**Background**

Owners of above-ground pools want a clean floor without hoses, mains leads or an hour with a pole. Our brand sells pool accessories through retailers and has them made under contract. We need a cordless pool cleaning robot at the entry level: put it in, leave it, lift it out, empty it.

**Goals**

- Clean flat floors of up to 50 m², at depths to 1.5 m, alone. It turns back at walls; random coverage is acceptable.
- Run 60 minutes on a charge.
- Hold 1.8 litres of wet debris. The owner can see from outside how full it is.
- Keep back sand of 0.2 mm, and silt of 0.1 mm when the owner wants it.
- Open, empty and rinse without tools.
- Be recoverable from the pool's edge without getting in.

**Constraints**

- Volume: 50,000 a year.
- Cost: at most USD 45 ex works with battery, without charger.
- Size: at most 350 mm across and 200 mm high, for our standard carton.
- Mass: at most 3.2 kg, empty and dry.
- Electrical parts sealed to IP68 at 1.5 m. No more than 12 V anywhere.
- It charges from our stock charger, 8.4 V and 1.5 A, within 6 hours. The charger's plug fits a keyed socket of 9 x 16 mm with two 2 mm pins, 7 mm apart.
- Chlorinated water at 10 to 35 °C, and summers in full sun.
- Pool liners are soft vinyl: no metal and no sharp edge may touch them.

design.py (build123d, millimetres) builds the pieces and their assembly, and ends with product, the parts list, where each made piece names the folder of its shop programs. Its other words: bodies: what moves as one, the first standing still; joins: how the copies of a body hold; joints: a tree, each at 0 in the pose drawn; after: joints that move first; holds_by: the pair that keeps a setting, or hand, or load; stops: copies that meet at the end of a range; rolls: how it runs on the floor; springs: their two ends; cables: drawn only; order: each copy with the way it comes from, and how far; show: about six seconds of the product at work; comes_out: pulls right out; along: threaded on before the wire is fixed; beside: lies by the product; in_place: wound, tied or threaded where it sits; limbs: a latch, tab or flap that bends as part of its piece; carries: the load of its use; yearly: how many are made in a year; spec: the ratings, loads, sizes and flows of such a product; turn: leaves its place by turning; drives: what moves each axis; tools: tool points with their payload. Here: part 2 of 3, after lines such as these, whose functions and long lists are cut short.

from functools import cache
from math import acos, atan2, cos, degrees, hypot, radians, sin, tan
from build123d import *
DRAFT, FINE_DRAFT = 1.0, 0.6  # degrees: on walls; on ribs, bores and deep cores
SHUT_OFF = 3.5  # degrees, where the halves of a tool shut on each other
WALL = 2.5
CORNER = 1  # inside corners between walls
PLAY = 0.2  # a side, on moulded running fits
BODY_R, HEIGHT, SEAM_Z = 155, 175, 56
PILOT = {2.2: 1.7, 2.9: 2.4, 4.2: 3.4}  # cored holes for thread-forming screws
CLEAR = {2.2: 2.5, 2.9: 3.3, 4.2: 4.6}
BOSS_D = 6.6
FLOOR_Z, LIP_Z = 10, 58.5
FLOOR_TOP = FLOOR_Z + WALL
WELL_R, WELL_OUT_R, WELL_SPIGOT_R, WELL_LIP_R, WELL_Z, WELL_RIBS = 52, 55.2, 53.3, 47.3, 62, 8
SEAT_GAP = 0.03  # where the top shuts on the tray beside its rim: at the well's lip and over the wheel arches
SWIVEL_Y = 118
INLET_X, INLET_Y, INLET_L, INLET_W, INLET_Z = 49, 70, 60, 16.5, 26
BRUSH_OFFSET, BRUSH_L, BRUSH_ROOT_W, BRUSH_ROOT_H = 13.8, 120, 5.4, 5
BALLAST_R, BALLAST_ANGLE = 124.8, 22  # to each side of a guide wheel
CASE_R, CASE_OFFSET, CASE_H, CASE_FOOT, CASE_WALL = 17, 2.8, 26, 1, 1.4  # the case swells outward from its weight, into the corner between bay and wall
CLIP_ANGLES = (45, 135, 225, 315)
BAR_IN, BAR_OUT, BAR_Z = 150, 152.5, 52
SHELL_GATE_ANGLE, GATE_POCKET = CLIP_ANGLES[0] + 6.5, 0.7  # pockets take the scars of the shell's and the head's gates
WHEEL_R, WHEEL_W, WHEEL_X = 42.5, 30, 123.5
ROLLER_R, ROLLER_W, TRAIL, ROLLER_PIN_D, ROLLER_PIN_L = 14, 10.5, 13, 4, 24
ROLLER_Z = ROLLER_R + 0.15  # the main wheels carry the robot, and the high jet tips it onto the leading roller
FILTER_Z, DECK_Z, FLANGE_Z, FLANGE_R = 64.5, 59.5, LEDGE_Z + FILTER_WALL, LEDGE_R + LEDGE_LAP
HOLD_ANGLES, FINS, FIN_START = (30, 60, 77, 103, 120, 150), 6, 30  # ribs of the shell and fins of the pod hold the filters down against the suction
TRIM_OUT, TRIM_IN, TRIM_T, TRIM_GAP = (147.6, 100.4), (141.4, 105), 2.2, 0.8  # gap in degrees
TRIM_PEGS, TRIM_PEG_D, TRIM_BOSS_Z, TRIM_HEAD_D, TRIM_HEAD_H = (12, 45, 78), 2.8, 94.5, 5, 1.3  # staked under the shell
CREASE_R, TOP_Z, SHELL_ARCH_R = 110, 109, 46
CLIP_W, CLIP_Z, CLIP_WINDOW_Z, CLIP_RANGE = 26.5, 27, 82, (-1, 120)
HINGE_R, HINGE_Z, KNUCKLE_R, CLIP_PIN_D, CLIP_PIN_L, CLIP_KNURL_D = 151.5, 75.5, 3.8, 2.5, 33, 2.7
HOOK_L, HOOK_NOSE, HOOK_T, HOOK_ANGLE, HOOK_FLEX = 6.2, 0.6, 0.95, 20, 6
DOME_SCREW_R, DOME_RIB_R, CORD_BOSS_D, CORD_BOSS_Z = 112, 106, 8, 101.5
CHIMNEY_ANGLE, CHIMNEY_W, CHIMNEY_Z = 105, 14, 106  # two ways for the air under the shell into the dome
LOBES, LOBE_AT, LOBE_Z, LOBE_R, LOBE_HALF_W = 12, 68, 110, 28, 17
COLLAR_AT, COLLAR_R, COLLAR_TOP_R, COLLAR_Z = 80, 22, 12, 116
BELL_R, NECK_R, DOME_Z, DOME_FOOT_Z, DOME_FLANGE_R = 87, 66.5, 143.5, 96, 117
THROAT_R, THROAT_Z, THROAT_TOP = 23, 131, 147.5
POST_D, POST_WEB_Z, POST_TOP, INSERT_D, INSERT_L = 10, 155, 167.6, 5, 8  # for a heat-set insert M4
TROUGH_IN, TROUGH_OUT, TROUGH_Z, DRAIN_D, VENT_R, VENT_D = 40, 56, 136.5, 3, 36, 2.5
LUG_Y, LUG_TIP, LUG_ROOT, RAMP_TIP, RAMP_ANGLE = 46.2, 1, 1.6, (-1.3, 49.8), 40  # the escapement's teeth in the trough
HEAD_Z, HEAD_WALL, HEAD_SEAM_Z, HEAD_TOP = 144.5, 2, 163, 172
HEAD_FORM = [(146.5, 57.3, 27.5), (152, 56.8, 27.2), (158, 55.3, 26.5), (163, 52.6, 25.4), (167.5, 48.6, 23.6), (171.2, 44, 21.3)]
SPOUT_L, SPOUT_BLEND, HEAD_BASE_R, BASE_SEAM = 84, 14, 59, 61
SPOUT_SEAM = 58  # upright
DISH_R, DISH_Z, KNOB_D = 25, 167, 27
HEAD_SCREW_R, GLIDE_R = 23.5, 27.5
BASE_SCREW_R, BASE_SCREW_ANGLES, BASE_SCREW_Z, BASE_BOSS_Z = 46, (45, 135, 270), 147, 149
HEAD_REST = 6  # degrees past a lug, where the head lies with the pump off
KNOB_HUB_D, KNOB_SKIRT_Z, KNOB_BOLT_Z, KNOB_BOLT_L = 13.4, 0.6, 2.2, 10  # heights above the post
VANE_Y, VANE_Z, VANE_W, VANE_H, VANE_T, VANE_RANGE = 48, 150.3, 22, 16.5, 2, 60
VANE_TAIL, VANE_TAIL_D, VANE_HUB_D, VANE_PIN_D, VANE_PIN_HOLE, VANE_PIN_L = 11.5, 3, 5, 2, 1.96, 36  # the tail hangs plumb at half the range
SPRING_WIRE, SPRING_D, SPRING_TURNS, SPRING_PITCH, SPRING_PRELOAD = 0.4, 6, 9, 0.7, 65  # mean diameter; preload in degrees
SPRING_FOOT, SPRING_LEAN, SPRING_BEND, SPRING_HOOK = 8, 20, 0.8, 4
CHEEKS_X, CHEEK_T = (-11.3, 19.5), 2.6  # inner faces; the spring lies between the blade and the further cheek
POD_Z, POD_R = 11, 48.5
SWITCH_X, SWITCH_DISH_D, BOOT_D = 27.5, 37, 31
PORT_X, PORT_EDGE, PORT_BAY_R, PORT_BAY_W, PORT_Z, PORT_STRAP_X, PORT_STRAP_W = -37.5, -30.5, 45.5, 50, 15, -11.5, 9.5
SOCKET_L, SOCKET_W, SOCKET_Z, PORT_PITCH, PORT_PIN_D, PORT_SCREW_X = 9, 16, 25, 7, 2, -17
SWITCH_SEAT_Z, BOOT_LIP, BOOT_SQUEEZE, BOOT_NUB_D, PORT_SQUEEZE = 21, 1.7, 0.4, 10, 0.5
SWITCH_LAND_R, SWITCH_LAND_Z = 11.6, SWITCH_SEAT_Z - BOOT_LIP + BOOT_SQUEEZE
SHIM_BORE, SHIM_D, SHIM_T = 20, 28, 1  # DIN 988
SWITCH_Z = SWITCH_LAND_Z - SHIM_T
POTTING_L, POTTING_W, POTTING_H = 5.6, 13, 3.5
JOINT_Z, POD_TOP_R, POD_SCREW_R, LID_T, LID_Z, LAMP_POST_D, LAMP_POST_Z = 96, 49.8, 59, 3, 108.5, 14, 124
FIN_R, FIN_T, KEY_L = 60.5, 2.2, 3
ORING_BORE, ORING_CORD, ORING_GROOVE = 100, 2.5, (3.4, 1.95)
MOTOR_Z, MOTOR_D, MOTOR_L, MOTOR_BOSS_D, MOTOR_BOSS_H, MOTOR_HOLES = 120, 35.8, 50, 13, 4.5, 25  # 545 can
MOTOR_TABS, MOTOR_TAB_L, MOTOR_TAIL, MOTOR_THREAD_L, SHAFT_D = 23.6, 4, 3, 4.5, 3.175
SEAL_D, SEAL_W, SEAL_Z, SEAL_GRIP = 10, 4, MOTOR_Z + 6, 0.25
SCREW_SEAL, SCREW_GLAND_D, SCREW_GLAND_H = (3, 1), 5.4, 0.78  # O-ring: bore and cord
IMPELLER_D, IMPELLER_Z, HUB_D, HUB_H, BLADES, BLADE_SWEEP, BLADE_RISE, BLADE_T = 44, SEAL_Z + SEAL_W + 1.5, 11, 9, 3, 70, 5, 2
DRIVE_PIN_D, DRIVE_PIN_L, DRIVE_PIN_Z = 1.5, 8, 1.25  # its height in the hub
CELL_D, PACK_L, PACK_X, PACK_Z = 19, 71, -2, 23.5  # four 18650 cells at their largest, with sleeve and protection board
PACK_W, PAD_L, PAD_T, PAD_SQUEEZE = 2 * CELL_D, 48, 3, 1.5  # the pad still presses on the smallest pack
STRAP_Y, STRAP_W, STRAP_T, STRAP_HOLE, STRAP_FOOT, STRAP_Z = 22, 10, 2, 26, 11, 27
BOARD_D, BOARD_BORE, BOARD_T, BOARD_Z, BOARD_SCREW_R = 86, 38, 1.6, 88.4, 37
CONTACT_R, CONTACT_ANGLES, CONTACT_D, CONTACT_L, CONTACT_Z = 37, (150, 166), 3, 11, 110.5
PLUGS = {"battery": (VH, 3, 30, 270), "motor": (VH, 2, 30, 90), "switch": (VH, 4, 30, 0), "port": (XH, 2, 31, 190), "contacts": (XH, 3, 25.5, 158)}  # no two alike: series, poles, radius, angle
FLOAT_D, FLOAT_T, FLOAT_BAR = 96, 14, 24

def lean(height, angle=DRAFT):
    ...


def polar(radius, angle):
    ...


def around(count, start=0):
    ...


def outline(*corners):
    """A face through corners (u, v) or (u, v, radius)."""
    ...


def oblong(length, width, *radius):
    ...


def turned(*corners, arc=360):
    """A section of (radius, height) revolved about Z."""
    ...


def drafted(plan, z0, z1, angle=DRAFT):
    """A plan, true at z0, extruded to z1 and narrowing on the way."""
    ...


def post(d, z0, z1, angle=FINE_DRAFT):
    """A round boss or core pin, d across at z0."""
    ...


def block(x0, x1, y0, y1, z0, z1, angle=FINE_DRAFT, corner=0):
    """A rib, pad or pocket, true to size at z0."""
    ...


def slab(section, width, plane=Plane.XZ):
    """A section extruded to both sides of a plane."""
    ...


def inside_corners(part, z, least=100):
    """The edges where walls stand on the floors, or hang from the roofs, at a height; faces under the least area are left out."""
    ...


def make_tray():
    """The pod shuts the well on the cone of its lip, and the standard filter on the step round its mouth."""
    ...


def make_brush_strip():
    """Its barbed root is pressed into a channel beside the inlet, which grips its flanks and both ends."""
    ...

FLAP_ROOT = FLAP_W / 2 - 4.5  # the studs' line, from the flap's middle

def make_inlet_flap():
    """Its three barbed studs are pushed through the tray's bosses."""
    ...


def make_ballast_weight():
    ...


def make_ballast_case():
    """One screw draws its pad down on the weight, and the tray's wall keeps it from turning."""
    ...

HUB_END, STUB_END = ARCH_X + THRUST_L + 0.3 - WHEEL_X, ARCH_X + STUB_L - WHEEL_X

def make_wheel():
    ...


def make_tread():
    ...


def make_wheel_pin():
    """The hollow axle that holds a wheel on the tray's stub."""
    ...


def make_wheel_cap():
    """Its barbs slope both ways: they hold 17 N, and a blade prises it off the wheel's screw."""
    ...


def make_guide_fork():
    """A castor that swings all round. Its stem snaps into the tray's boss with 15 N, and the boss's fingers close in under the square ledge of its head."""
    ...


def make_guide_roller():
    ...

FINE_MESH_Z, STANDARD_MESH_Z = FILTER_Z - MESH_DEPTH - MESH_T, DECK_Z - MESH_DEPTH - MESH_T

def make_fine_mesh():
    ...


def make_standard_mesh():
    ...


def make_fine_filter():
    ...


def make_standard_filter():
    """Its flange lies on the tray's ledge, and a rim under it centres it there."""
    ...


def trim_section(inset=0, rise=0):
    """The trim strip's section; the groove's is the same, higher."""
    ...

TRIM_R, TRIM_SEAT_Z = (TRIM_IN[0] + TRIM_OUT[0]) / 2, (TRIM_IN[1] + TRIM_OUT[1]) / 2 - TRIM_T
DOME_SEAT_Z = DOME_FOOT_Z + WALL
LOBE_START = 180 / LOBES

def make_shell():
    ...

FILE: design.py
def trim_strip(end_d):
    """The strip whose pegs end in a staked head, or in as much plastic of another diameter."""
    with BuildPart() as strip:
        with Locations(Rot(0, 0, TRIM_GAP / 2 + 0.1)):
            add(turned(*trim_section(0.15), arc=90 - TRIM_GAP - 0.2))
        with Locations(*[polar(TRIM_R, a) for a in TRIM_PEGS]):
            add(post(TRIM_PEG_D + 0.1, TRIM_SEAT_Z + 1, TRIM_BOSS_Z))
            add(post(end_d, TRIM_BOSS_Z, TRIM_BOSS_Z - TRIM_HEAD_H * (TRIM_HEAD_D / end_d) ** 2))
    return strip.part


@cache
def make_trim_strip():
    return trim_strip(TRIM_HEAD_D)


CLIP_IN = KNUCKLE_R - 2.4  # the blade's inner face
HOOK_Z = BAR_Z - HINGE_Z - 0.02 - lean(HINGE_R + CLIP_IN - BAR_IN, HOOK_ANGLE)


@cache
def make_clip():
    """Drawn about its pin, with x outward; the hook springs under the tray's bar and rises behind it, so that a load pulls the clip shut."""
    foot, tip = CLIP_Z - HINGE_Z, HOOK_Z + lean(HOOK_L, HOOK_ANGLE)
    nose, heel = CLIP_IN - HOOK_L - HOOK_NOSE, CLIP_IN + 0.6
    web_x, web_z = polar(KNUCKLE_R - 0.05, -90 - HOOK_ANGLE)
    with BuildPart() as clip:
        with BuildSketch(Plane.XZ):
            Circle(KNUCKLE_R)
            add(outline((KNUCKLE_R, 0), (KNUCKLE_R, foot, 0.6), (heel, foot + lean(KNUCKLE_R - heel, HOOK_ANGLE + SHUT_OFF)), (CLIP_IN, foot + 5), (CLIP_IN, HOOK_Z - HOOK_T - 0.1), (nose, tip - HOOK_T + 0.3),
                        (nose, tip - 0.3), (CLIP_IN - HOOK_L, tip), (CLIP_IN, HOOK_Z), (CLIP_IN, web_z - lean(CLIP_IN - web_x, 2 * HOOK_ANGLE)), (web_x, web_z), (0, 0)))
        extrude(amount=CLIP_W, both=True)
        add(block(-2 * HOOK_L, KNUCKLE_R + 0.02, -CLIP_W / 2, CLIP_W / 2, KNUCKLE_R + 1, foot - 1, 0, 1), mode=Mode.INTERSECT)  # rounds the upright edges, which can touch the liner
        with Locations(Rot(90, 0, 0), Rot(-90, 0, 0)):
            add(post(CLIP_KNURL_D + 0.35, CLIP_W / 2, 0), mode=Mode.SUBTRACT)
    return clip.part


# Dome


def dome_form(inset=0):
    """The bell with its twelve lobes; with an inset, the room inside."""
    foot = DOME_FOOT_Z + (-1 if inset else 1)
    with BuildPart() as lobe:
        with BuildSketch(Plane((LOBE_AT, 0, LOBE_Z))):
            Ellipse(LOBE_R - inset, LOBE_HALF_W - inset)
            split(bisect_by=Plane.YZ, keep=Keep.BOTTOM)
        revolve(axis=Axis((LOBE_AT, 0, LOBE_Z), (0, 1, 0)))
        split(bisect_by=Plane.XY.offset(LOBE_Z - 1))
        with Locations((COLLAR_AT, 0)):
            add(turned((0, foot), (COLLAR_R - inset, foot), (COLLAR_R - inset - 0.25, TOP_Z + 1.5 - inset / 2, 1), (COLLAR_TOP_R - inset, COLLAR_Z - inset / 2), (0, COLLAR_Z - inset / 2)))
        if not inset:  # the crease between lobe and collar
            fillet([edge for edge in lobe.edges().filter_by(GeomType.BSPLINE) if edge.center().Z > TOP_Z + 3 and edge.center().X > LOBE_AT], CORNER)
    with BuildPart() as form:
        add(turned((0, foot), (BELL_R - inset, foot), (BELL_R - inset - 0.25, TOP_Z + 1.5 - inset / 2), (NECK_R + 1.5 - inset, 122 - inset / 2, 18 + inset),
                   (NECK_R - inset, DOME_Z - inset, 6 - inset), (0, DOME_Z - inset)))
        with around(LOBES, LOBE_START):
            add(lobe.part)
        if not inset:  # the creases between lobes and bell
            fillet([edge for edge in form.edges().filter_by(GeomType.BSPLINE) if edge.bounding_box().max.Z > COLLAR_Z], CORNER)
    return form.part


LAMP_POSTS = [LOBE_START + k * 360 / LOBES for k in range(LOBES)]
DRAINS = [(DRAIN_D, polar((TROUGH_IN + TROUGH_OUT) / 2, angle)) for angle in (45, 225)]  # let out grit
VENTS = [(VENT_D, polar(VENT_R, angle)) for angle in (0, 180)]  # let out air
INSERT_FLOOR = POST_TOP - INSERT_L - 2


def ramp_plan():
    """A tooth on the trough's outer wall: the ramp, and a long back that the tail rides over."""
    x, y = RAMP_TIP
    return outline((x, y), *[(x + u, y + v) for u, v in (polar(9.4, 90 - RAMP_ANGLE), polar(10, 130), polar(20, 171))])


def chimney_notch():
    """Through the flange and a collar."""
    return block(COLLAR_AT + COLLAR_R - 6, DOME_FLANGE_R + 3, -CHIMNEY_W / 2 - PLAY, CHIMNEY_W / 2 + PLAY, DOME_FOOT_Z, CHIMNEY_Z, 3)


@cache
def make_dome():
    """Its two chimneys let it into the shell only with the lugs on the line of travel."""
    seat, stop = DOME_Z - WALL, VANE_TAIL_D / 2 + 0.05
    with BuildPart() as dome:
        add(dome_form())
        add(post(2 * DOME_FLANGE_R, DOME_FOOT_Z, DOME_SEAT_Z, DRAFT))
        fillet(inside_corners(dome, DOME_SEAT_Z), CORNER)
        add(dome_form(WALL), mode=Mode.SUBTRACT)
        add(turned((TROUGH_IN - 2.3, seat + 1), (TROUGH_IN - 2.2, TROUGH_Z - WALL, 1.5), (TROUGH_OUT + 2.2, TROUGH_Z - WALL, 1.5), (TROUGH_OUT + 2.3, seat + 1)))
        fillet(inside_corners(dome, seat), CORNER)
        add(turned((TROUGH_IN - 0.1, DOME_Z), (TROUGH_IN, TROUGH_Z, CORNER), (TROUGH_OUT, TROUGH_Z, CORNER), (TROUGH_OUT + 0.1, DOME_Z)), mode=Mode.SUBTRACT)  # the vane's tail runs here
        with around(2):  # the head turns clockwise from above: a lug stops it, and the ramp opposite sends it on
            add(drafted(outline((stop, TROUGH_IN - 2), (stop + LUG_ROOT, TROUGH_IN - 2), (stop + LUG_TIP + 0.15, LUG_Y), (stop, LUG_Y)), TROUGH_Z - 1, DOME_Z - 0.2, FINE_DRAFT))
            add(drafted(ramp_plan(), TROUGH_Z - 1, DOME_Z - 0.2, FINE_DRAFT))
            with Locations((-0.9, 2.4)):  # cored out from below
                add(drafted(ramp_plan(), TROUGH_Z - WALL - 1, seat), mode=Mode.SUBTRACT)
        for floor, holes in ((TROUGH_Z, DRAINS), (DOME_Z, VENTS)):
            for d, at in holes:
                with Locations(at):
                    add(post(d, floor - WALL, floor, 0), mode=Mode.SUBTRACT)
        with around(2, CHIMNEY_ANGLE):
            add(chimney_notch(), mode=Mode.SUBTRACT)
        add(post(2 * THROAT_R + 2, seat - 1, DOME_Z + 1, 0), mode=Mode.SUBTRACT)
        add(turned((THROAT_R + 0.6, THROAT_Z), (THROAT_R + 2.2, THROAT_Z), (THROAT_R + 2.4, seat, CORNER), (THROAT_R + 4, seat), (THROAT_R + 4, DOME_Z), (THROAT_R + 2.4, DOME_Z, CORNER), (THROAT_R + 2.3, THROAT_TOP), (THROAT_R - 0.1, THROAT_TOP), (THROAT_R - 0.2, DOME_Z), (THROAT_R, THROAT_Z + 1.5)))
        with around(3, 30):
            add(block(POST_D / 2 - 1.2, THROAT_R + 1.5, -1.4, 1.4, DOME_Z, THROAT_TOP + 3))
        add(turned((3.4, DOME_Z), (POST_D / 2 + 0.25, DOME_Z), (POST_D / 2, POST_TOP), (INSERT_D / 2, POST_TOP), (INSERT_D / 2, INSERT_FLOOR), (0, INSERT_FLOOR), (0, POST_WEB_Z), (3, POST_WEB_Z)))
        with BuildPart(mode=Mode.PRIVATE) as boss:
            with Locations((COLLAR_AT, 0)):
                add(post(BOSS_D - 0.3, LAMP_POST_Z, LOBE_Z + LOBE_R, -FINE_DRAFT))
            add(Pos(LOBE_AT, 0, LOBE_Z) * Solid.make_sphere(LOBE_R - 1.3), mode=Mode.INTERSECT)
            with Locations((COLLAR_AT, 0)):
                add(post(PILOT[2.9], LAMP_POST_Z, LAMP_POST_Z + 7.6), mode=Mode.SUBTRACT)
        with around(LOBES // 2, LOBE_START):
            add(boss.part)
        with PolarLocations(DOME_SCREW_R, 6):
            add(post(CLEAR[2.9], DOME_FOOT_Z, DOME_SEAT_Z, 0), mode=Mode.SUBTRACT)
    return dome.part


@cache
def make_glide_ring():
    bore = THROAT_R + 2.75
    with BuildPart() as ring:
        add(turned((bore, DOME_Z, 0.8), (GLIDE_R + 7, DOME_Z), (GLIDE_R + 7, HEAD_Z), (GLIDE_R, HEAD_Z, 0.7), (GLIDE_R - 0.1, THROAT_TOP - 0.5), (GLIDE_R - 0.5, THROAT_TOP), (bore, THROAT_TOP)))
    return ring.part


# Jet head


def keyhole(radius, half, reach=SPOUT_L + 5, blend=SPOUT_BLEND):
    """The head's plan: a circle that blends into the spout."""
    y = ((radius + blend) ** 2 - (half + blend) ** 2) ** 0.5
    x1, y1 = (v * radius / (radius + blend) for v in (half + blend, y))
    with BuildSketch() as plan:
        with BuildLine():
            Polyline((half, y), (half, reach), (-half, reach), (-half, y))
            RadiusArc((-half, y), (-x1, y1), blend)
            ThreePointArc((-x1, y1), (0, -radius), (x1, y1))
            RadiusArc((x1, y1), (half, y), blend)
        make_face()
    return plan.sketch


def head_form(inset=0, top=None):
    """The head's skin; with an inset, the room inside, up to top."""
    (z0, *_), (z1, *_) = HEAD_FORM[0], HEAD_FORM[-1]
    squeeze = ((top or z1) - z0) / (z1 - z0)
    with BuildPart() as form:
        loft([Plane.XY.offset(z0 + (z - z0) * squeeze) * keyhole(r - inset, half - inset, SPOUT_L + 5 + inset).face() for z, r, half in HEAD_FORM])
    return form.part


def beyond(y, z0, z1, angle=SHUT_OFF):
    """All that lies ahead of a line across the spout, which leans back as it rises."""
    return slab(outline((y, z0), (2 * SPOUT_L, z0), (2 * SPOUT_L, z1), (y - lean(z1 - z0, angle), z1)), 2 * SPOUT_L, Plane.YZ)


def cover_room(gap=0, angle=FINE_DRAFT):
    """The part of the head that the cover takes."""
    seam = SPOUT_SEAM - gap
    return slab(outline((-SPOUT_L, HEAD_SEAM_Z), (seam, HEAD_SEAM_Z), (seam + lean(HEIGHT - HEAD_SEAM_Z, angle), HEIGHT), (-SPOUT_L, HEIGHT)), 2 * SPOUT_L, Plane.YZ)


HEAD_FLOOR, HEAD_ROOF, TUNNEL_Z = HEAD_Z + HEAD_WALL, HEAD_SEAM_Z - HEAD_WALL, VANE_Z + VANE_H + 0.6
BASE_SCREWS = [polar(BASE_SCREW_R, angle) for angle in BASE_SCREW_ANGLES]


def vane_tunnel(grow=0):
    """The roof is raised over the vane, under the cover."""
    half = VANE_W / 2 + 4.5 + grow
    return block(-half, half, VANE_Y - 10 - grow, SPOUT_SEAM + 4 - 1.5 * grow, HEAD_ROOF + grow / 2 - 0.5, TUNNEL_Z + grow, DRAFT)


@cache
def make_head_body():
    top = HEAD_FORM[-1][0]
    with BuildPart() as room:
        add(head_form(HEAD_WALL, top - HEAD_WALL))
        with Locations((0, HEAD_WALL + 0.2, -HEAD_WALL)):
            add(cover_room(), mode=Mode.SUBTRACT)
    with BuildPart() as body:
        add(head_form())
        add(cover_room(), mode=Mode.SUBTRACT)
        add(beyond(SPOUT_L, HEAD_Z, HEIGHT), mode=Mode.SUBTRACT)
        add(vane_tunnel(HEAD_WALL))
        add(room.part, mode=Mode.SUBTRACT)
        add(vane_tunnel(), mode=Mode.SUBTRACT)
        add(post(POST_D + 5, HEAD_ROOF + 1, POST_WEB_Z + 1))
        add(post(POST_D + 4.6, HEAD_SEAM_Z, DISH_Z - HEAD_WALL))
        add(post(POST_D + 0.7, POST_WEB_Z + 1, DISH_Z), mode=Mode.SUBTRACT)
        add(block(-0.8, 0.8, -HEAD_FORM[3][1] + 1, -GLIDE_R - 5, HEAD_ROOF + 1, BASE_BOSS_Z + 0.3))  # the swirl pushes on this tongue
        with Locations(*BASE_SCREWS):
            add(post(5.2, HEAD_ROOF + 1, BASE_BOSS_Z))
            add(post(PILOT[2.2], BASE_BOSS_Z, HEAD_ROOF - 1), mode=Mode.SUBTRACT)
        with Locations((0, 65), (0, 76)):  # grooves across the spout
            add(block(-18, 18, -3, 3, top - 0.7, top + 1, 0), mode=Mode.SUBTRACT)
        add(block(-5, 5, -HEAD_BASE_R, -HEAD_FORM[3][1] + 0.6, HEAD_SEAM_Z - 1.5, HEAD_SEAM_Z + 1, 0), mode=Mode.SUBTRACT)  # notch in the seam
        with PolarLocations(HEAD_SCREW_R, 3, 90):
            add(post(CLEAR[2.2], HEAD_ROOF, HEAD_SEAM_Z, 0), mode=Mode.SUBTRACT)
        for z in (HEAD_ROOF, HEAD_SEAM_Z, TUNNEL_Z):
            fillet(inside_corners(body, z), 0.7)
    return body.part


@cache
def make_head_cover():
    top, r, half = HEAD_FORM[-1]
    under = DISH_Z - HEAD_WALL
    with BuildPart() as cover:
        add(head_form())
        add(drafted(keyhole(r - 1, half - 1), top, HEAD_TOP, 25))
        add(head_form(HEAD_WALL + 0.4, HEAD_TOP - HEAD_WALL), mode=Mode.SUBTRACT)
        add(cover_room(PLAY, -FINE_DRAFT), mode=Mode.INTERSECT)
        add(turned((0, under), (DISH_R - 7.5, under, 4), (DISH_R + 2, HEAD_TOP - 1), (0, HEAD_TOP - 1)))
        with PolarLocations(HEAD_SCREW_R, 3, 90):
            add(post(5.2, HEAD_TOP - 1.2, HEAD_SEAM_Z))
            add(post(PILOT[2.2], HEAD_SEAM_Z, HEAD_SEAM_Z + 5.6), mode=Mode.SUBTRACT)
        add(turned((0, DISH_Z), (DISH_R - 8.5, DISH_Z, 4), (DISH_R, HEAD_TOP), (0, HEAD_TOP)), mode=Mode.SUBTRACT)
        add(post(POST_D + 1, under, DISH_Z, 0), mode=Mode.SUBTRACT)
    return cover.part


VANE_SLOT = (VANE_Z - HEAD_Z) * tan(radians(VANE_RANGE / 2)) + VANE_TAIL_D / 2 / cos(radians(VANE_RANGE / 2)) + 0.02  # half its length
SPRING_WOUND = 360 * SPRING_TURNS + 90 + SPRING_LEAN

SPRING_NEAR = VANE_W / 2 + SPRING_BEND + 0.1
SPRING_FAR = SPRING_NEAR + SPRING_PITCH * SPRING_WOUND / 360
SPRING_FRONT = (VANE_T + SPRING_WIRE) / 2 - lean(SPRING_NEAR - SPRING_BEND - SPRING_HOOK, FINE_DRAFT)  # where its hook lies on the blade
SPRING_LEG = (SPRING_FRONT + SPRING_D / 2 * cos(radians(SPRING_LEAN))) / sin(radians(SPRING_LEAN))
SPRING_ARM = Rot(-SPRING_LEAN, 0, 0) * Pos(SPRING_NEAR, -SPRING_D / 2)
SPRING_TIPS = Pos(SPRING_FAR, SPRING_FOOT, -SPRING_D / 2), SPRING_ARM * Pos(-SPRING_BEND - SPRING_HOOK, 0, SPRING_LEG)
CHEEKS = [(CHEEKS_X[0] - CHEEK_T / 2, VANE_Y), (CHEEKS_X[1] + CHEEK_T / 2, VANE_Y)]


@cache
def make_head_base():
    """It carries the vane and its spring, and unscrews for cleaning them; the ends of its slot stop the vane."""
    _, r, half = HEAD_FORM[0]
    side, slot = half + HEAD_BASE_R - r, VANE_TAIL_D / 2 + 0.3
    with BuildPart() as base:
        add(drafted(keyhole(HEAD_BASE_R, side), HEAD_Z, HEAD_FLOOR + WALL))
        add(drafted(keyhole(r + 0.1, half + 0.1), HEAD_FLOOR, HEAD_FLOOR + WALL, 0), mode=Mode.SUBTRACT)
        add(beyond(SPOUT_L + 0.3, HEAD_Z, HEIGHT), mode=Mode.SUBTRACT)
        with Locations((-side, BASE_SEAM), (side, BASE_SEAM)):  # seam in the rim
            add(block(-0.3, 0.3, -0.4, 0.4, HEAD_Z, HEAD_FLOOR + WALL, -DRAFT), mode=Mode.SUBTRACT)
        add(turned((0, HEAD_Z), (GLIDE_R + 0.85, HEAD_Z), (GLIDE_R + 0.35, HEAD_Z + 0.5), (GLIDE_R + 0.35, HEAD_FLOOR), (0, HEAD_FLOOR)), mode=Mode.SUBTRACT)
        add(block(-2.6, 2.6, 0.05 - r, 1.8 - r, HEAD_FLOOR, HEAD_FLOOR - GATE_POCKET), mode=Mode.SUBTRACT)
        add(block(-slot, slot, VANE_Y - VANE_SLOT, VANE_Y + VANE_SLOT, HEAD_Z, HEAD_FLOOR, 0), mode=Mode.SUBTRACT)
        with Locations(*CHEEKS):
            add(block(-CHEEK_T / 2, CHEEK_T / 2, -3.5, 3.5, HEAD_FLOOR, VANE_Z + 3.2))
        with Locations((0, VANE_Y, VANE_Z)):
            Cylinder(VANE_PIN_HOLE / 2, 2 * (CHEEKS_X[1] + CHEEK_T), rotation=(0, 90, 0), mode=Mode.SUBTRACT)
        with Locations((SPRING_FAR, VANE_Y + SPRING_FOOT)):  # the spring's foot lies on this pad
            add(block(-2, 2, -3.5, 1, HEAD_FLOOR, VANE_Z - (SPRING_D + SPRING_WIRE) / 2, 0))
        with Locations(*BASE_SCREWS):
            add(post(8.4, HEAD_FLOOR, BASE_BOSS_Z))
            add(post(4.8, HEAD_Z, BASE_SCREW_Z), mode=Mode.SUBTRACT)
            add(post(CLEAR[2.2], BASE_SCREW_Z, BASE_BOSS_Z, 0), mode=Mode.SUBTRACT)
    return base.part


@cache
def make_latch_vane():
    """The pallet of an escapement. 
    With the pump off its spring swings the tail out, and the tail cams the head 4 degrees past that lug with 7 N mm, against 0.4 of friction."""
    with BuildPart() as vane:
        for blade, hub in ((-VANE_W / 2, -VANE_W / 2), (VANE_W / 2, CHEEKS_X[1] - 0.3)):
            add(Plane.YZ * block(-VANE_T / 2, VANE_T / 2, 0, VANE_H, 0, blade))
            add(Plane.YZ * post(VANE_HUB_D, 0, hub))
        with Locations(Rot(VANE_RANGE / 2, 0, 0)), Locations((0, 0, -VANE_TAIL)):
            Cylinder(VANE_TAIL_D / 2, VANE_TAIL, align=(Align.CENTER, Align.CENTER, Align.MIN))
            Sphere(VANE_TAIL_D / 2)
        for end in CHEEKS_X:
            add(Plane.YZ * post(VANE_PIN_D + 0.3, 0, end, -FINE_DRAFT), mode=Mode.SUBTRACT)
    return vane.part


@cache
def make_vane_spring():
    """Drawn about the vane's pin: one leg lies on the head's base, the other is hooked over the blade. It gives 1.5 to 3 N mm, too much for the jet at 70% flow: a weaker one has to be worked out and tested."""
    r, wire = SPRING_D / 2, SPRING_WIRE / 2
    with BuildPart(mode=Mode.PRIVATE) as arm:
        with BuildLine(Plane.XZ) as path:
            FilletPolyline((0, 0), (0, SPRING_LEG), (-SPRING_BEND - SPRING_HOOK, SPRING_LEG), radius=SPRING_BEND)
        with BuildSketch():
            Circle(wire)
        sweep(path=path.line)
    with BuildPart() as spring:
        with BuildSketch(Plane.YZ.offset(SPRING_NEAR - wire - 0.01)):  # the coils, open so that they rinse clean, are one ring
            Circle(r + wire + 0.01)
            Circle(r - wire - 0.01, mode=Mode.SUBTRACT)
        extrude(amount=SPRING_FAR - SPRING_NEAR + SPRING_WIRE + 0.02)
        with Locations(SPRING_TIPS[0]):
            Cylinder(wire, SPRING_FOOT, rotation=(90, 0, 0), align=(Align.CENTER, Align.CENTER, Align.MIN))
        with Locations(SPRING_ARM):
            add(arm.part)
    return spring.part


@cache
def make_lock_knob():
    """Moulded round its bolt. The head lifts against the hub alone, and its turning draws the thread tight."""
    r, hub, top = KNOB_D / 2, KNOB_HUB_D / 2, HEIGHT - POST_TOP
    with BuildPart() as knob:
        add(turned((0, top), (r - 0.15, top, 1.5), (r, KNOB_SKIRT_Z), (r - 2, KNOB_SKIRT_Z), (r - 2.15, top - 2, 1), (hub + 0.1, top - 2, 1), (hub, 0), (0, 0)))
        with Locations((0, 0, KNOB_BOLT_Z)):
            add(make_knob_bolt(), mode=Mode.SUBTRACT)
    return knob.part


# Pod


def screw_surface(section):
    """A section, given by the blade's height there, lofted through the blade's sweep."""
    with BuildPart() as screw:
        loft([Rot(0, 0, BLADE_SWEEP * k / 4) * (Plane.XZ * outline(*section(BLADE_T + BLADE_RISE * k / 4)).face()) for k in range(5)])
    return screw.part


def blade_section(z):
    """Under a blade the hub is drafted the other way."""
    root, foot, tip, low, high = HUB_D / 2 - 1.5, HUB_D / 2 + 0.1, IMPELLER_D / 2, z - BLADE_T / 2, z + BLADE_T / 2
    return [(root, 0.2), (foot, 0.2), (foot + lean(low), low), (tip, low + 0.3), (tip, high - 0.3), (root, high)]


@cache
def make_impeller():
    """A slot in its hub sits on the shaft's cross pin, which drives it and takes the nut's push."""
    slot = DRIVE_PIN_D / 2 + 0.02
    with BuildPart() as impeller:
        add(post(HUB_D, 0, HUB_H, DRAFT))
        with around(BLADES):
            add(screw_surface(blade_section))
        add(turned((0, 0), (SHAFT_D / 2 + 0.3, 0), (SHAFT_D / 2 + 0.01, 0.3), (SHAFT_D / 2 + 0.01, HUB_H), (0, HUB_H)), mode=Mode.SUBTRACT)
        add(slab(outline((-slot, 0), (slot, 0), (slot, DRIVE_PIN_Z + DRIVE_PIN_D / 2, slot - 0.05), (-slot, DRIVE_PIN_Z + DRIVE_PIN_D / 2, slot - 0.05)), DRIVE_PIN_L + 0.4), mode=Mode.SUBTRACT)
    return impeller.part


POD_IN_R = POD_TOP_R - WALL
MOTOR_TOP = MOTOR_Z + LID_T


@cache
def make_motor_housing():
    """The pod's lid, translucent for the board's lamps. Its twelve hollow posts stand in the dome's lobes: six are screwed there, and the others' holes let the air out."""
    can, under, flange, bore, hollow = MOTOR_D / 2 + 0.3, LID_Z - WALL, JOINT_Z + LID_T, POD_IN_R - WALL, LAMP_POST_D / 2 - 1.7
    with BuildPart() as lid:
        add(turned((bore, JOINT_Z - 3), (POD_IN_R - 0.7, JOINT_Z - 3), (POD_IN_R - PLAY, JOINT_Z - 2), (POD_IN_R - PLAY, JOINT_Z, 0.6), (POD_SCREW_R + 4.5, JOINT_Z), (POD_SCREW_R + 4.45, flange),
                   (POD_IN_R, flange, 1), (POD_IN_R - 0.3, LID_Z, 4), (can + WALL + 0.2, LID_Z, 1), (can + WALL, MOTOR_TOP, 2), (8.4, MOTOR_TOP), (8, SEAL_Z + SEAL_W),
                   (SEAL_D / 2 + 0.5, SEAL_Z + SEAL_W), (SEAL_D / 2, SEAL_Z + SEAL_W - 0.8), (SEAL_D / 2, SEAL_Z), (2.3, SEAL_Z), (2.3, MOTOR_Z + MOTOR_BOSS_H + PLAY),
                   (MOTOR_BOSS_D / 2 + 0.05, MOTOR_Z + MOTOR_BOSS_H + PLAY), (MOTOR_BOSS_D / 2 + 0.1, MOTOR_Z), (can, MOTOR_Z, 1.1), (can + 0.2, under, 3), (bore - 0.3, under, 1.5)))
        with around(LOBES, LOBE_START):
            add(block(POD_SCREW_R, COLLAR_AT, -4.5, 4.5, JOINT_Z, flange, 0))
            add(block(POD_IN_R - 1.5, COLLAR_AT, -0.9, 0.9, flange, flange + 5))
            with Locations((COLLAR_AT, 0)):
                add(turned((0, JOINT_Z), (LAMP_POST_D / 2 + 0.5, JOINT_Z), (LAMP_POST_D / 2, LAMP_POST_Z, 1.5), (0, LAMP_POST_Z)))
                add(turned((0, JOINT_Z), (hollow, JOINT_Z), (hollow - lean(LAMP_POST_Z - WALL - JOINT_Z), LAMP_POST_Z - WALL, 1.1), (0, LAMP_POST_Z - WALL)), mode=Mode.SUBTRACT)
                add(post(CLEAR[2.9], LAMP_POST_Z - WALL, LAMP_POST_Z, 0), mode=Mode.SUBTRACT)
        with PolarLocations(POD_SCREW_R, 6):
            add(post(BOSS_D + 0.2, flange, flange + 7))
            add(post(PILOT[2.9] + 0.05, JOINT_Z, flange + 7), mode=Mode.SUBTRACT)
        with around(1, FIN_START):  # takes the cup's key
            add(block(FIN_R - KEY_L - 0.3, POD_SCREW_R + 6, -FIN_T / 2 - PLAY, FIN_T / 2 + PLAY, JOINT_Z, flange, 0), mode=Mode.SUBTRACT)
        with PolarLocations(BOARD_SCREW_R, 4, 45):
            add(post(BOSS_D, under + 1, BOARD_Z + BOARD_T))
            add(post(PILOT[2.9], BOARD_Z + BOARD_T, under), mode=Mode.SUBTRACT)
        with Locations(*[polar(CONTACT_R, a) for a in CONTACT_ANGLES]):
            add(post(CONTACT_D + 4.5, LID_Z - 1, CONTACT_Z))
            add(post(CONTACT_D + 0.2, under, CONTACT_Z), mode=Mode.SUBTRACT)
        with PolarLocations(MOTOR_HOLES / 2, 2):  # a screw's collar seats on the lid, round the gland of its O-ring
            add(post(3.3, MOTOR_Z, MOTOR_TOP, 0), mode=Mode.SUBTRACT)
            add(post(SCREW_GLAND_D, MOTOR_TOP, MOTOR_TOP - SCREW_GLAND_H, 0), mode=Mode.SUBTRACT)
        for z in (flange, under):
            fillet(inside_corners(lid, z, 20), CORNER)
    return lid.part


def port_bay(grow=0):
    """The T-shaped recess of the port's cover."""
    with BuildSketch() as plan:
        Circle(PORT_BAY_R + 2 * grow)
        add(outline((-POD_R - 5, -PORT_BAY_W / 2 - grow), (PORT_EDGE + grow, -PORT_BAY_W / 2 - grow, 3), (PORT_EDGE + grow, -PORT_STRAP_W / 2 - 0.3 - grow), (PORT_STRAP_X + grow, -PORT_STRAP_W / 2 - 0.3 - grow, 1),
                    (PORT_STRAP_X + grow, PORT_STRAP_W / 2 + 0.3 + grow, 1), (PORT_EDGE + grow, PORT_STRAP_W / 2 + 0.3 + grow), (PORT_EDGE + grow, PORT_BAY_W / 2 + grow, 3), (-POD_R - 5, PORT_BAY_W / 2 + grow)), mode=Mode.INTERSECT)
    return plan.sketch


def socket_plan(gap=0):
    """The charging socket, keyed by a rib."""
    x, y = SOCKET_L / 2 - gap, SOCKET_W / 2 - gap
    return Pos(PORT_X, 0) * outline((x, -y, 1), (x, y, 1), (-x, y, 1), (-x, 1.1 + gap), (1.8 - x, 1.1 + gap), (1.8 - x, -1.1 - gap), (-x, -1.1 - gap), (-x, -y, 1))


def barrel_plan(gap=0):
    """The switch's thread, with its two flats."""
    with BuildSketch() as plan:
        Circle(SWITCH_BARREL / 2 + gap)
        Rectangle(SWITCH_FLATS + 2 * gap, 2 * SWITCH_BARREL, mode=Mode.INTERSECT)
    return plan.sketch


def potting_well(wall=0):
    """Round the charging pins' tails."""
    x, y, top = POTTING_L / 2 + wall, POTTING_W / 2 + wall, SOCKET_ROOF + POTTING_H
    return block(PORT_X - x, PORT_X + x, -y, y, SOCKET_ROOF, top, DRAFT if wall else -DRAFT, 1 + wall)


POD_FLOOR, SOCKET_ROOF = POD_Z + WALL, SOCKET_Z + 3
PORT_PINS = [(PORT_X, -PORT_PITCH / 2), (PORT_X, PORT_PITCH / 2)]
STRAP_HOLES = [(PACK_X + x, y) for x in (-STRAP_HOLE, STRAP_HOLE) for y in (-STRAP_Y, STRAP_Y)]


@cache
def make_power_cover():
    """The pod's cup, whose base shows from below; the cone round it shuts the tray's well."""
    flange, mean, (groove_w, groove_h) = JOINT_Z - 4, (ORING_BORE + ORING_CORD) / 2, ORING_GROOVE
    heel = WELL_LIP_R - SEAT_GAP
    with BuildPart() as cradle:
        with Locations((PACK_X, -STRAP_Y), (PACK_X, STRAP_Y)):
            add(block(-STRAP_HOLE - 2, STRAP_HOLE, -1.2, 1.2, POD_Z + 1, STRAP_Z))
        with Locations((PACK_X, 0, PACK_Z)):
            add(make_battery(), mode=Mode.SUBTRACT)
    with BuildPart() as fittings:
        add(drafted(port_bay(2.2), POD_Z + 1, PORT_Z + 2.2))
        add(block(-POD_R - 2, PORT_X + SOCKET_L / 2 + 2.4, -SOCKET_W / 2 - 2.4, SOCKET_W / 2 + 2.4, POD_Z + 1, SOCKET_ROOF))
        add(block(-POD_R - 3, PORT_X - SOCKET_L / 2 - 2, -SOCKET_W / 2 + 0.5, SOCKET_W / 2 - 0.5, SOCKET_ROOF, PORT_Z + 2.2), mode=Mode.SUBTRACT)
        add(potting_well(1.8))
        add(potting_well(), mode=Mode.SUBTRACT)
        with Locations((PORT_SCREW_X, 0)):
            add(post(5.4, PORT_Z, PACK_Z - 0.5))
        with Locations((SWITCH_X, 0)):
            add(post(BOOT_D + 4.6, POD_Z + 1, SWITCH_SEAT_Z + WALL, DRAFT))
            add(block(10, POD_R, -9, 9, POD_Z + 1, SWITCH_SEAT_Z + WALL))
        add(cradle.part)
        with Locations((PACK_X, 0)), around(2), GridLocations(CELL_D, 0, 2, 1):
            add(block(-1.1, 1.1, PACK_L / 2 + PLAY, POD_R + 5, POD_Z + 1, PACK_Z + PACK_W - 8))
        add(post(2 * POD_R + 20, POD_Z + 1, POD_FLOOR, 0))
        fillet(inside_corners(fittings, POD_FLOOR), CORNER)
        add(turned((0, POD_Z), (POD_R - 1.2, POD_Z), (POD_TOP_R - 1.2, flange), (0, flange)), mode=Mode.INTERSECT)
    with BuildPart() as bosses:
        with Locations(*STRAP_HOLES):
            add(post(BOSS_D + 0.2, POD_Z + 1, STRAP_Z))
        add(drafted(port_bay(1), POD_Z, PORT_Z + 1), mode=Mode.SUBTRACT)
    with BuildPart() as cup:
        add(turned((0, POD_Z), (heel, POD_Z), (POD_R, POD_Z + POD_R - heel), (POD_TOP_R, flange, 1), (mean + 4.2, flange), (mean + 4.3, JOINT_Z),
                   (POD_IN_R + 0.4, JOINT_Z), (POD_IN_R, JOINT_Z - 0.6), (POD_R - WALL, POD_FLOOR, 1.2), (0, POD_FLOOR)))
        add(fittings.part)
        add(drafted(port_bay(), POD_Z, PORT_Z), mode=Mode.SUBTRACT)
        add(bosses.part)
        with Locations(*STRAP_HOLES):
            add(post(PILOT[2.9], STRAP_Z, PORT_Z + 2.2), mode=Mode.SUBTRACT)
        with around(FINS, FIN_START):  # they stand on the fine filter's ring
            add(block(POD_R, FIN_R, -FIN_T / 2, FIN_T / 2, JOINT_Z, FILTER_Z))
        with around(1, FIN_START):  # the key, so that each lead comes to its socket
            add(block(FIN_R - KEY_L, FIN_R, -FIN_T / 2, FIN_T / 2, JOINT_Z, JOINT_Z + LID_T))
        add(turned((mean - groove_w / 2, JOINT_Z), (mean - groove_w / 2, JOINT_Z - groove_h, 0.5), (mean + groove_w / 2, JOINT_Z - groove_h, 0.5), (mean + groove_w / 2, JOINT_Z)), mode=Mode.SUBTRACT)
        with around(6):
            add(drafted(outline((mean + 3, -6), (POD_SCREW_R + 4.5, -4.5, 4), (POD_SCREW_R + 4.5, 4.5, 4), (mean + 3, 6)), JOINT_Z, flange))
            with Locations((POD_SCREW_R, 0)):
                add(post(CLEAR[2.9], flange, JOINT_Z), mode=Mode.SUBTRACT)
        add(drafted(socket_plan(), PORT_Z, SOCKET_Z, FINE_DRAFT), mode=Mode.SUBTRACT)
        with Locations(*PORT_PINS):
            add(post(PORT_PIN_D - 0.03, SOCKET_Z, SOCKET_ROOF, 0), mode=Mode.SUBTRACT)
        with Locations((PORT_SCREW_X, 0)):
            add(post(PILOT[2.2], PORT_Z, PACK_Z - 2.2), mode=Mode.SUBTRACT)
        with Locations((SWITCH_X, 0)):  # the land stops the switch, and the hole's flats keep it from turning with its nut
            add(turned((0, POD_Z), (SWITCH_DISH_D / 2, POD_Z), (BOOT_D / 2, POD_Z + 1.5), (BOOT_D / 2 - 0.1, SWITCH_SEAT_Z, 0.5), (SWITCH_LAND_R + 0.1, SWITCH_SEAT_Z, 0.3), (SWITCH_LAND_R, SWITCH_LAND_Z), (0, SWITCH_LAND_Z)), mode=Mode.SUBTRACT)
            add(drafted(barrel_plan(0.1), SWITCH_LAND_Z, PACK_Z, 0), mode=Mode.SUBTRACT)
    return cup.part


@cache
def make_switch_boot():
    """Stretched over the switch's head and shim. The shim bottoms on the cup's land, and so squeezes the lip by a quarter and no more. The nub follows the button through its travel."""
    face, nub, seat = POD_Z + 1.5, SWITCH_Z - SWITCH_HEAD_H - 0.4, SWITCH_SEAT_Z + BOOT_SQUEEZE / 2
    room, bore, shim, lip = nub - SWITCH_TRAVEL - 0.1, SWITCH_HEAD / 2 + 1.5, SHIM_D / 2 + 0.1, SWITCH_LAND_R + 0.5
    with BuildPart() as boot:
        add(turned((0, face - 1.2), (5.5, face - 1.2), (6, face - 0.6), (10.6, face - 0.6), (11, face), (BOOT_D / 2 - 0.1, face), (BOOT_D / 2 - 0.2, seat - 0.4), (shim + 0.3, seat - 0.4), (shim, seat),
                   (lip, seat), (lip, seat - BOOT_LIP), (shim, seat - BOOT_LIP), (shim, SWITCH_Z - 0.1), (bore, SWITCH_Z - 1.5), (bore, room), (BOOT_NUB_D / 2 + 0.3, room), (BOOT_NUB_D / 2, nub), (0, nub)))
    return boot.part


PORT_STRAP_T = 1.5


@cache
def make_port_cover():
    with BuildPart() as cover:
        add(block(PORT_X, PORT_STRAP_X - 0.4, -PORT_STRAP_W / 2, PORT_STRAP_W / 2, PORT_Z, PORT_Z - PORT_STRAP_T, 0, 1))
        with BuildSketch(Plane.XY.offset(PORT_Z)):
            with Locations((PORT_X, 0)):
                SlotOverall(26, 12, rotation=90)
        extrude(amount=-3)
        add(drafted(socket_plan(-0.1), PORT_Z, SOCKET_Z - 2, FINE_DRAFT))
        add(drafted(socket_plan(-PORT_SQUEEZE), PORT_Z, PORT_Z + 3, 6))  # the band that seals
        with Locations(*PORT_PINS):
            add(post(PORT_PIN_D + 0.15, SOCKET_Z - 2, PORT_Z + 1), mode=Mode.SUBTRACT)
        with Locations((PORT_SCREW_X, 0)):
            add(post(CLEAR[2.2], PORT_Z, POD_Z, 0), mode=Mode.SUBTRACT)
    return cover.part


def pin_section(d, length, head_d, head_h, tail=0):
    """A headed pin that hangs from z = 0; with a tail, the head is a collar."""
    r, top = d / 2, head_h + tail
    end = [(head_d / 2, head_h), (r, head_h), (r, top - 0.3), (r - 0.3, top)] if tail else [(head_d / 2, head_h - 0.4), (head_d / 2 - 0.4, head_h)]
    return [(0, -length), (r - 0.3, -length), (r, 0.3 - length), (r, 0), (head_d / 2, 0), *end, (0, top)]


PORT_COLLAR, PORT_TAIL = 1, 8.5
CHARGING_PIN = pin_section(PORT_PIN_D, 6, 3.8, PORT_COLLAR, PORT_TAIL)
WATER_CONTACT = pin_section(CONTACT_D, CONTACT_L, 5.4, 1.5)


@cache
def make_charging_pin():
    """Pressed in from outside up to its collar, which takes the plug's push; the tail is knurled where the cup grips it."""
    with BuildPart() as pin:
        add(turned(*CHARGING_PIN))
    return pin.part


@cache
def make_water_contact():
    with BuildPart() as pin:
        add(turned(*WATER_CONTACT))
    return pin.part


STRAP_H = PACK_Z + PACK_W + PAD_T - PAD_SQUEEZE - STRAP_Z  # to its underside


def strap_hood(wall=0):
    """The strap's inside, or with a wall its outside."""
    x, y = PACK_W / 2 + 2 + wall, STRAP_Y + STRAP_W / 2 + STRAP_T - wall
    return block(-x, x, -y, y, 0, STRAP_H + wall, SHUT_OFF)


@cache
def make_battery_strap():
    """A bridge on four legs. It shields the cells from the motor's heat and tabs, and its ring catches the motor in a drop."""
    window, ring = STRAP_Y - STRAP_W / 2, MOTOR_Z - MOTOR_L - MOTOR_TAIL - 0.5 - STRAP_Z
    with BuildPart() as strap:
        add(strap_hood(STRAP_T))
        with GridLocations(2 * STRAP_HOLE, 2 * STRAP_Y, 2, 2):
            add(drafted(oblong(STRAP_FOOT, STRAP_W), 0, WALL))
            add(post(CLEAR[2.9], 0, WALL, 0), mode=Mode.SUBTRACT)
        add(strap_hood(), mode=Mode.SUBTRACT)
        add(block(-PACK_W, PACK_W, -window, window, 0, STRAP_H - 4, DRAFT), mode=Mode.SUBTRACT)
        with Locations((-PACK_X, 0)):
            add(post(MOTOR_BOSS_D, STRAP_H + STRAP_T, ring, DRAFT))
            add(post(MOTOR_BOSS_D - 3, ring, STRAP_H + STRAP_T, DRAFT), mode=Mode.SUBTRACT)
    return strap.part


@cache
def make_battery_pad():
    with BuildPart() as pad:
        with BuildSketch():
            RectangleRounded(PACK_W - 4, PAD_L, 2)
        extrude(amount=PAD_T)
    return pad.part


def pole_y(name, number):
    """A pole's place along its plug; they count from 1."""
    (*_, pitch, _), poles, *_ = PLUGS[name]
    return (number - (poles + 1) / 2) * pitch


@cache
def make_control_board():
    with BuildPart() as board:
        with BuildSketch():
            Circle(BOARD_D / 2)
            Circle(BOARD_BORE / 2, mode=Mode.SUBTRACT)
            with PolarLocations(BOARD_SCREW_R, 4, 45):
                Circle(1.6, mode=Mode.SUBTRACT)
            for (*_, pitch, hole), poles, radius, angle in PLUGS.values():
                with PolarLocations(radius, 1, angle), GridLocations(0, pitch, 1, poles):
                    Circle(hole / 2, mode=Mode.SUBTRACT)
        extrude(amount=BOARD_T)
    return board.part


@cache
def make_float():
    with BuildPart() as ring:
        with Locations((0, 0, FLOAT_T / 2)):
            Torus((FLOAT_D - FLOAT_T) / 2, FLOAT_T / 2)
        for z in (1, FLOAT_T - 1):
            add(block(-FLOAT_BAR / 2, FLOAT_BAR / 2, FLOAT_T / 2 - FLOAT_D / 2 + 2, FLOAT_D / 2 - FLOAT_T / 2 - 2, FLOAT_T / 2, z, 5))
        for z in (0, FLOAT_T):
            add(post(10, z, FLOAT_T / 2, 5), mode=Mode.SUBTRACT)
    return ring.part


# Bought parts

SWITCH_BARREL, SWITCH_HEAD, SWITCH_HEAD_H, SWITCH_BUTTON, SWITCH_THREAD_L, SWITCH_DEPTH, SWITCH_TAB_L, SWITCH_TAB_X, SWITCH_TRAVEL = 19, 22, 2, 14.5, 16, 30, 7, 4.75, 2.5
SWITCH_FLATS, SWITCH_NUT_Z, SWITCH_NUT_H, SWITCH_PANEL = 17.8, -2, 3, SWITCH_SEAT_Z + WALL - SWITCH_Z
SHAFT_THREAD, SHAFT_L = IMPELLER_Z + HUB_H - 1.5 - MOTOR_Z, IMPELLER_Z + HUB_H + 5.5 - MOTOR_Z


@cache
def make_screw(d, length, collar=0):
    """A pan head with a cross recess: a pointed screw, or with a collar a machine screw."""
    r, h = 0.95 * d, 0.82 * d
    tip = [(0.38 * d, -length), (d / 2, 0.12 * d - length)] if collar else [(0.1 * d, -length), (d / 2, 0.8 * d - length)]
    rim = [(collar / 2, 0), (collar / 2, 0.28 * h), (r, 0.28 * h)] if collar else [(r, 0)]
    with BuildPart() as screw:
        add(turned((0, -length), *tip, (d / 2, 0), *rim, (r, 0.5 * h), (0.62 * r, h), (0, h)))
        with Locations(Rot(0, 0, 0), Rot(0, 0, 90)):
            add(slab(outline((-0.55 * d, h), (-0.15 * d, 0.35 * h), (0.15 * d, 0.35 * h), (0.55 * d, h)), 0.22 * d), mode=Mode.SUBTRACT)
    return screw.part


@cache
def make_knob_bolt():
    with BuildPart() as bolt:
        with BuildSketch():
            RegularPolygon(7 / 2, 6, major_radius=False)
        extrude(amount=2.8)
        add(turned((0, 0), (2, 0), (2, 0.5 - KNOB_BOLT_L), (1.55, -KNOB_BOLT_L), (0, -KNOB_BOLT_L)))
    return bolt.part


@cache
def make_insert():
    return turned((2, 0), (INSERT_D / 2, 0), (INSERT_D / 2, -INSERT_L), (2, -INSERT_L))


@cache
def make_dowel(d, length):
    with BuildPart() as pin:
        Cylinder(d / 2, length, align=(Align.CENTER, Align.CENTER, Align.MIN))
        chamfer(pin.edges().filter_by(GeomType.CIRCLE), d / 10)
    return pin.part


@cache
def make_o_ring(bore, cord):
    with BuildPart() as ring:
        Torus((bore + cord) / 2, cord / 2)
    return ring.part


@cache
def make_shim():
    return turned((SHIM_BORE / 2, 0), (SHIM_D / 2, 0), (SHIM_D / 2, SHIM_T), (SHIM_BORE / 2, SHIM_T))


@cache
def make_potting():
    with BuildPart() as resin:
        add(potting_well())
        with Locations(*PORT_PINS):
            add(post(PORT_PIN_D, SOCKET_ROOF, SOCKET_ROOF + POTTING_H, 0), mode=Mode.SUBTRACT)
    return resin.part


@cache
def make_lock_nut():
    with BuildPart() as nut:
        with BuildSketch():
            RegularPolygon(5.5 / 2, 6, major_radius=False)
        extrude(amount=2.4)
        add(turned((0, 2.4), (2.6, 2.4), (2.2, 4), (0, 4)))
        Cylinder(1.5, 10, mode=Mode.SUBTRACT)
    return nut.part


@cache
def make_pump_motor():
    r, cap = MOTOR_D / 2, 7 - MOTOR_L
    with BuildPart() as motor:
        add(turned((SHAFT_D / 2 + 0.02, MOTOR_BOSS_H), (MOTOR_BOSS_D / 2, MOTOR_BOSS_H), (MOTOR_BOSS_D / 2, 0), (r, 0, 0.9), (r, cap), (r - 0.5, cap), (r - 0.5, -MOTOR_L),
                   (MOTOR_BOSS_D / 2, -MOTOR_L), (MOTOR_BOSS_D / 2, -MOTOR_L - MOTOR_TAIL), (0, -MOTOR_L - MOTOR_TAIL), (0, -MOTOR_L - 1), (SHAFT_D / 2 + 0.02, -MOTOR_L - 1)))
        with GridLocations(MOTOR_TABS, 0, 2, 1):
            add(block(-0.2, 0.2, -1.8, 1.8, -MOTOR_L, -MOTOR_L - MOTOR_TAB_L, 0))
        with GridLocations(MOTOR_HOLES, 0, 2, 1):
            add(post(3, 0, -MOTOR_THREAD_L, 0), mode=Mode.SUBTRACT)
    return motor.part


@cache
def make_motor_shaft():
    """Cross-drilled for the drive pin; a cone leads from the M3 end up to its diameter."""
    with BuildPart() as shaft:
        add(turned((0, -MOTOR_L - 0.9), (SHAFT_D / 2, -MOTOR_L - 0.9), (SHAFT_D / 2, SHAFT_THREAD - 0.5), (1.5, SHAFT_THREAD), (1.5, SHAFT_L - 0.3), (1.2, SHAFT_L), (0, SHAFT_L)))
        with Locations((0, 0, IMPELLER_Z + DRIVE_PIN_Z - MOTOR_Z)):
            Cylinder(DRIVE_PIN_D / 2, 2 * SHAFT_D, rotation=(90, 0, 0), mode=Mode.SUBTRACT)
    return shaft.part


@cache
def make_shaft_seal():
    """Grease lies between its two lips, and two ribs round its rubber case grip the bore. It goes on after the motor, over a fitting sleeve that covers thread and cross hole."""
    r, out, rib = SHAFT_D / 2, SEAL_D / 2, (SEAL_D + SEAL_GRIP) / 2
    return turned((r + 0.5, 0), (out - 0.3, 0), (rib, 1.1), (out, 1.4), (rib, 2.5), (out, 2.8), (out, SEAL_W), (out - 1, SEAL_W), (out - 1, 1.1), (r + 1.3, 1.1), (r + 1.5, SEAL_W - 0.2), (r + 0.8, SEAL_W - 0.2),
                  (r, 0.72 * SEAL_W), (r + 0.7, 1.4), (r, 0.5))


@cache
def make_battery():
    """Four cells in a shrink sleeve, with their protection board at one end."""
    with BuildPart() as pack:
        with BuildSketch(Plane.XZ):
            with Locations((0, PACK_W / 2)):
                with GridLocations(PACK_W - CELL_D, PACK_W - CELL_D, 2, 2):
                    Circle(CELL_D / 2)
                RectangleRounded(PACK_W - 3, PACK_W - 3, CELL_D / 2 - 1)
        extrude(amount=PACK_L / 2, both=True)
    return pack.part

@cache
def make_switch_body():
    with BuildPart() as body:
        add(turned((0, -SWITCH_DEPTH), (SWITCH_BARREL / 2 - 1, -SWITCH_DEPTH), (SWITCH_BARREL / 2 - 1, -SWITCH_THREAD_L), (SWITCH_BARREL / 2, -SWITCH_THREAD_L), (SWITCH_BARREL / 2, 0), (SWITCH_HEAD / 2, 0),
                   (SWITCH_HEAD / 2, SWITCH_HEAD_H - 0.8), (SWITCH_HEAD / 2 - 0.8, SWITCH_HEAD_H), (SWITCH_BUTTON / 2 + 0.1, SWITCH_HEAD_H), (SWITCH_BUTTON / 2 + 0.1, -0.6 - SWITCH_TRAVEL), (0, -0.6 - SWITCH_TRAVEL)))
        with around(2):
            add(block(SWITCH_FLATS / 2, SWITCH_BARREL, -SWITCH_BARREL, SWITCH_BARREL, 0, -SWITCH_THREAD_L, 0), mode=Mode.SUBTRACT)
        with GridLocations(SWITCH_TAB_X, 0, 3, 1):
            add(block(-0.25, 0.25, -1.4, 1.4, -SWITCH_DEPTH, -SWITCH_DEPTH - SWITCH_TAB_L, 0))
    return body.part


@cache
def make_switch_button():
    return turned((0, -0.5), (SWITCH_BUTTON / 2, -0.5), (SWITCH_BUTTON / 2, SWITCH_HEAD_H + 0.3, 0.25), (0, SWITCH_HEAD_H + 0.3))


@cache
def make_switch_nut():
    with BuildPart() as nut:
        with BuildSketch(Plane.XY.offset(SWITCH_NUT_Z)):
            RegularPolygon(SWITCH_HEAD / 2, 6, major_radius=False)
            Circle(SWITCH_BARREL / 2 + 0.04, mode=Mode.SUBTRACT)
        extrude(amount=-SWITCH_NUT_H)
    return nut.part


def plug_size(name):
    """Depth, width and height of a lead's socket."""
    (depth, ends, height, pitch, _), poles, *_ = PLUGS[name]
    return depth, ends + (poles - 1) * pitch, height


def plug_plan(size, grip=0):
    """A plug's section; the cut corner keys it."""
    x, y = size[0] / 2 - 0.7 + grip, size[1] / 2 - 0.7 + grip
    return outline((-x, -y), (x, -y), (x, y - 1), (x - 1, y), (-x, y))


@cache
def make_socket(size):
    depth, width, height = size
    with BuildPart() as socket:
        add(drafted(oblong(depth, width), 0, -height, 0))
        add(drafted(plug_plan(size), -2, -height, 0), mode=Mode.SUBTRACT)
    return socket.part


@cache
def make_plug(size):
    return drafted(plug_plan(size, 0.02), -2, -size[2] - 2.5, 0)


# Places

TURN, FLIP = Rot(0, 0, 180), Rot(180, 0, 0)
SIDES = [Location(), TURN]
LIFT = 190
WHEELS = [side * Plane((WHEEL_X, 0, WHEEL_R), x_dir=(0, 1, 0), z_dir=(1, 0, 0)).location for side in SIDES]
GUIDES = [side * Pos(0, SWIVEL_Y) for side in SIDES]
ROLLERS = [guide * Pos(0, TRAIL, ROLLER_Z) * Rot(0, 90, 0) for guide in GUIDES]
FLAPS = [side * Pos(INLET_X, INLET_Y + BRUSH_OFFSET - FLAP_ROOT, INLET_Z) for side in SIDES]
BRUSHES = [side * Pos(INLET_X, INLET_Y + y, FLOOR_Z) for side in SIDES for y in (-BRUSH_OFFSET, BRUSH_OFFSET)]
BALLASTS = [side * Rot(0, 0, 90 + angle) * Pos(BALLAST_R, 0, FLOOR_TOP) for side in SIDES for angle in (BALLAST_ANGLE, -BALLAST_ANGLE)]
CLIPS = [Rot(0, 0, a) * Pos(HINGE_R, 0, HINGE_Z) for a in CLIP_ANGLES]
HEAD = Rot(0, 0, -HEAD_REST)
VANE = HEAD * Pos(0, VANE_Y, VANE_Z)
SWITCH = Pos(SWITCH_X, 0, SWITCH_Z) * FLIP
MOTOR_SCREWS = [Pos(x, 0, MOTOR_TOP) for x in (-MOTOR_HOLES / 2, MOTOR_HOLES / 2)]
PLUG_AT = {name: Rot(0, 0, angle) * Pos(radius, 0, BOARD_Z) for name, (*_, radius, angle) in PLUGS.items()}


def from_below(radius, angles, z):
    return [Pos(*polar(radius, a), z) * FLIP for a in angles]


if __name__ == "__main__":
    short_screw, long_screw, small_screw = make_screw(2.9, 9.5), make_screw(2.9, 13), make_screw(2.2, 6.5)
    assembly = Compound(children=[
        Location() * make_tray(),  # Tray-1
        *[at * make_brush_strip() for at in BRUSHES],  # Brush strip
        *[at * make_inlet_flap() for at in FLAPS],  # Inlet flap
        *[at * make_ballast_weight() for at in BALLASTS],  # Ballast weight
        *[at * make_ballast_case() for at in BALLASTS],  # Ballast case
        *[at * Pos(0, 0, CASE_H) * short_screw for at in BALLASTS],  # Ballast screw
        *[at * make_wheel() for at in WHEELS],  # Wheel
        *[at * make_tread() for at in WHEELS],  # Tread
        *[at * make_wheel_pin() for at in WHEELS],  # Wheel pin
        *[at * Pos(0, 0, STUB_END + WALL) * make_screw(4.2, 16) for at in WHEELS],  # Wheel screw
        *[at * make_wheel_cap() for at in WHEELS],  # Wheel cap
        *[at * make_guide_fork() for at in GUIDES],  # Guide fork
        *[at * make_guide_roller() for at in ROLLERS],  # Guide roller
        *[at * Pos(0, 0, -ROLLER_PIN_L / 2) * make_dowel(ROLLER_PIN_D, ROLLER_PIN_L) for at in ROLLERS],  # Roller pin
        Location() * make_standard_filter(),  # Standard filter-1
        Pos(0, 0, STANDARD_MESH_Z) * make_standard_mesh(),  # Standard mesh-1
        Location() * make_fine_filter(),  # Fine filter-1
        Pos(0, 0, FINE_MESH_Z) * make_fine_mesh(),  # Fine mesh-1
        Location() * make_shell(),  # Shell-1
        *[Rot(0, 0, a) * make_trim_strip() for a in CLIP_ANGLES],  # Trim strip
        *[at * make_clip() for at in CLIPS],  # Clip
        *[at * Rot(90, 0, 0) * Pos(0, 0, -CLIP_PIN_L / 2) * make_dowel(CLIP_PIN_D, CLIP_PIN_L) for at in CLIPS],  # Clip pin
        Location() * make_dome(),  # Dome-1
        *[at * short_screw for at in from_below(DOME_SCREW_R, range(0, 360, 60), DOME_FOOT_Z)],  # Dome screw
        Location() * make_glide_ring(),  # Glide ring-1
        HEAD * make_head_base(),  # Head base-1
        HEAD * make_head_body(),  # Head body-1
        HEAD * make_head_cover(),  # Head cover-1
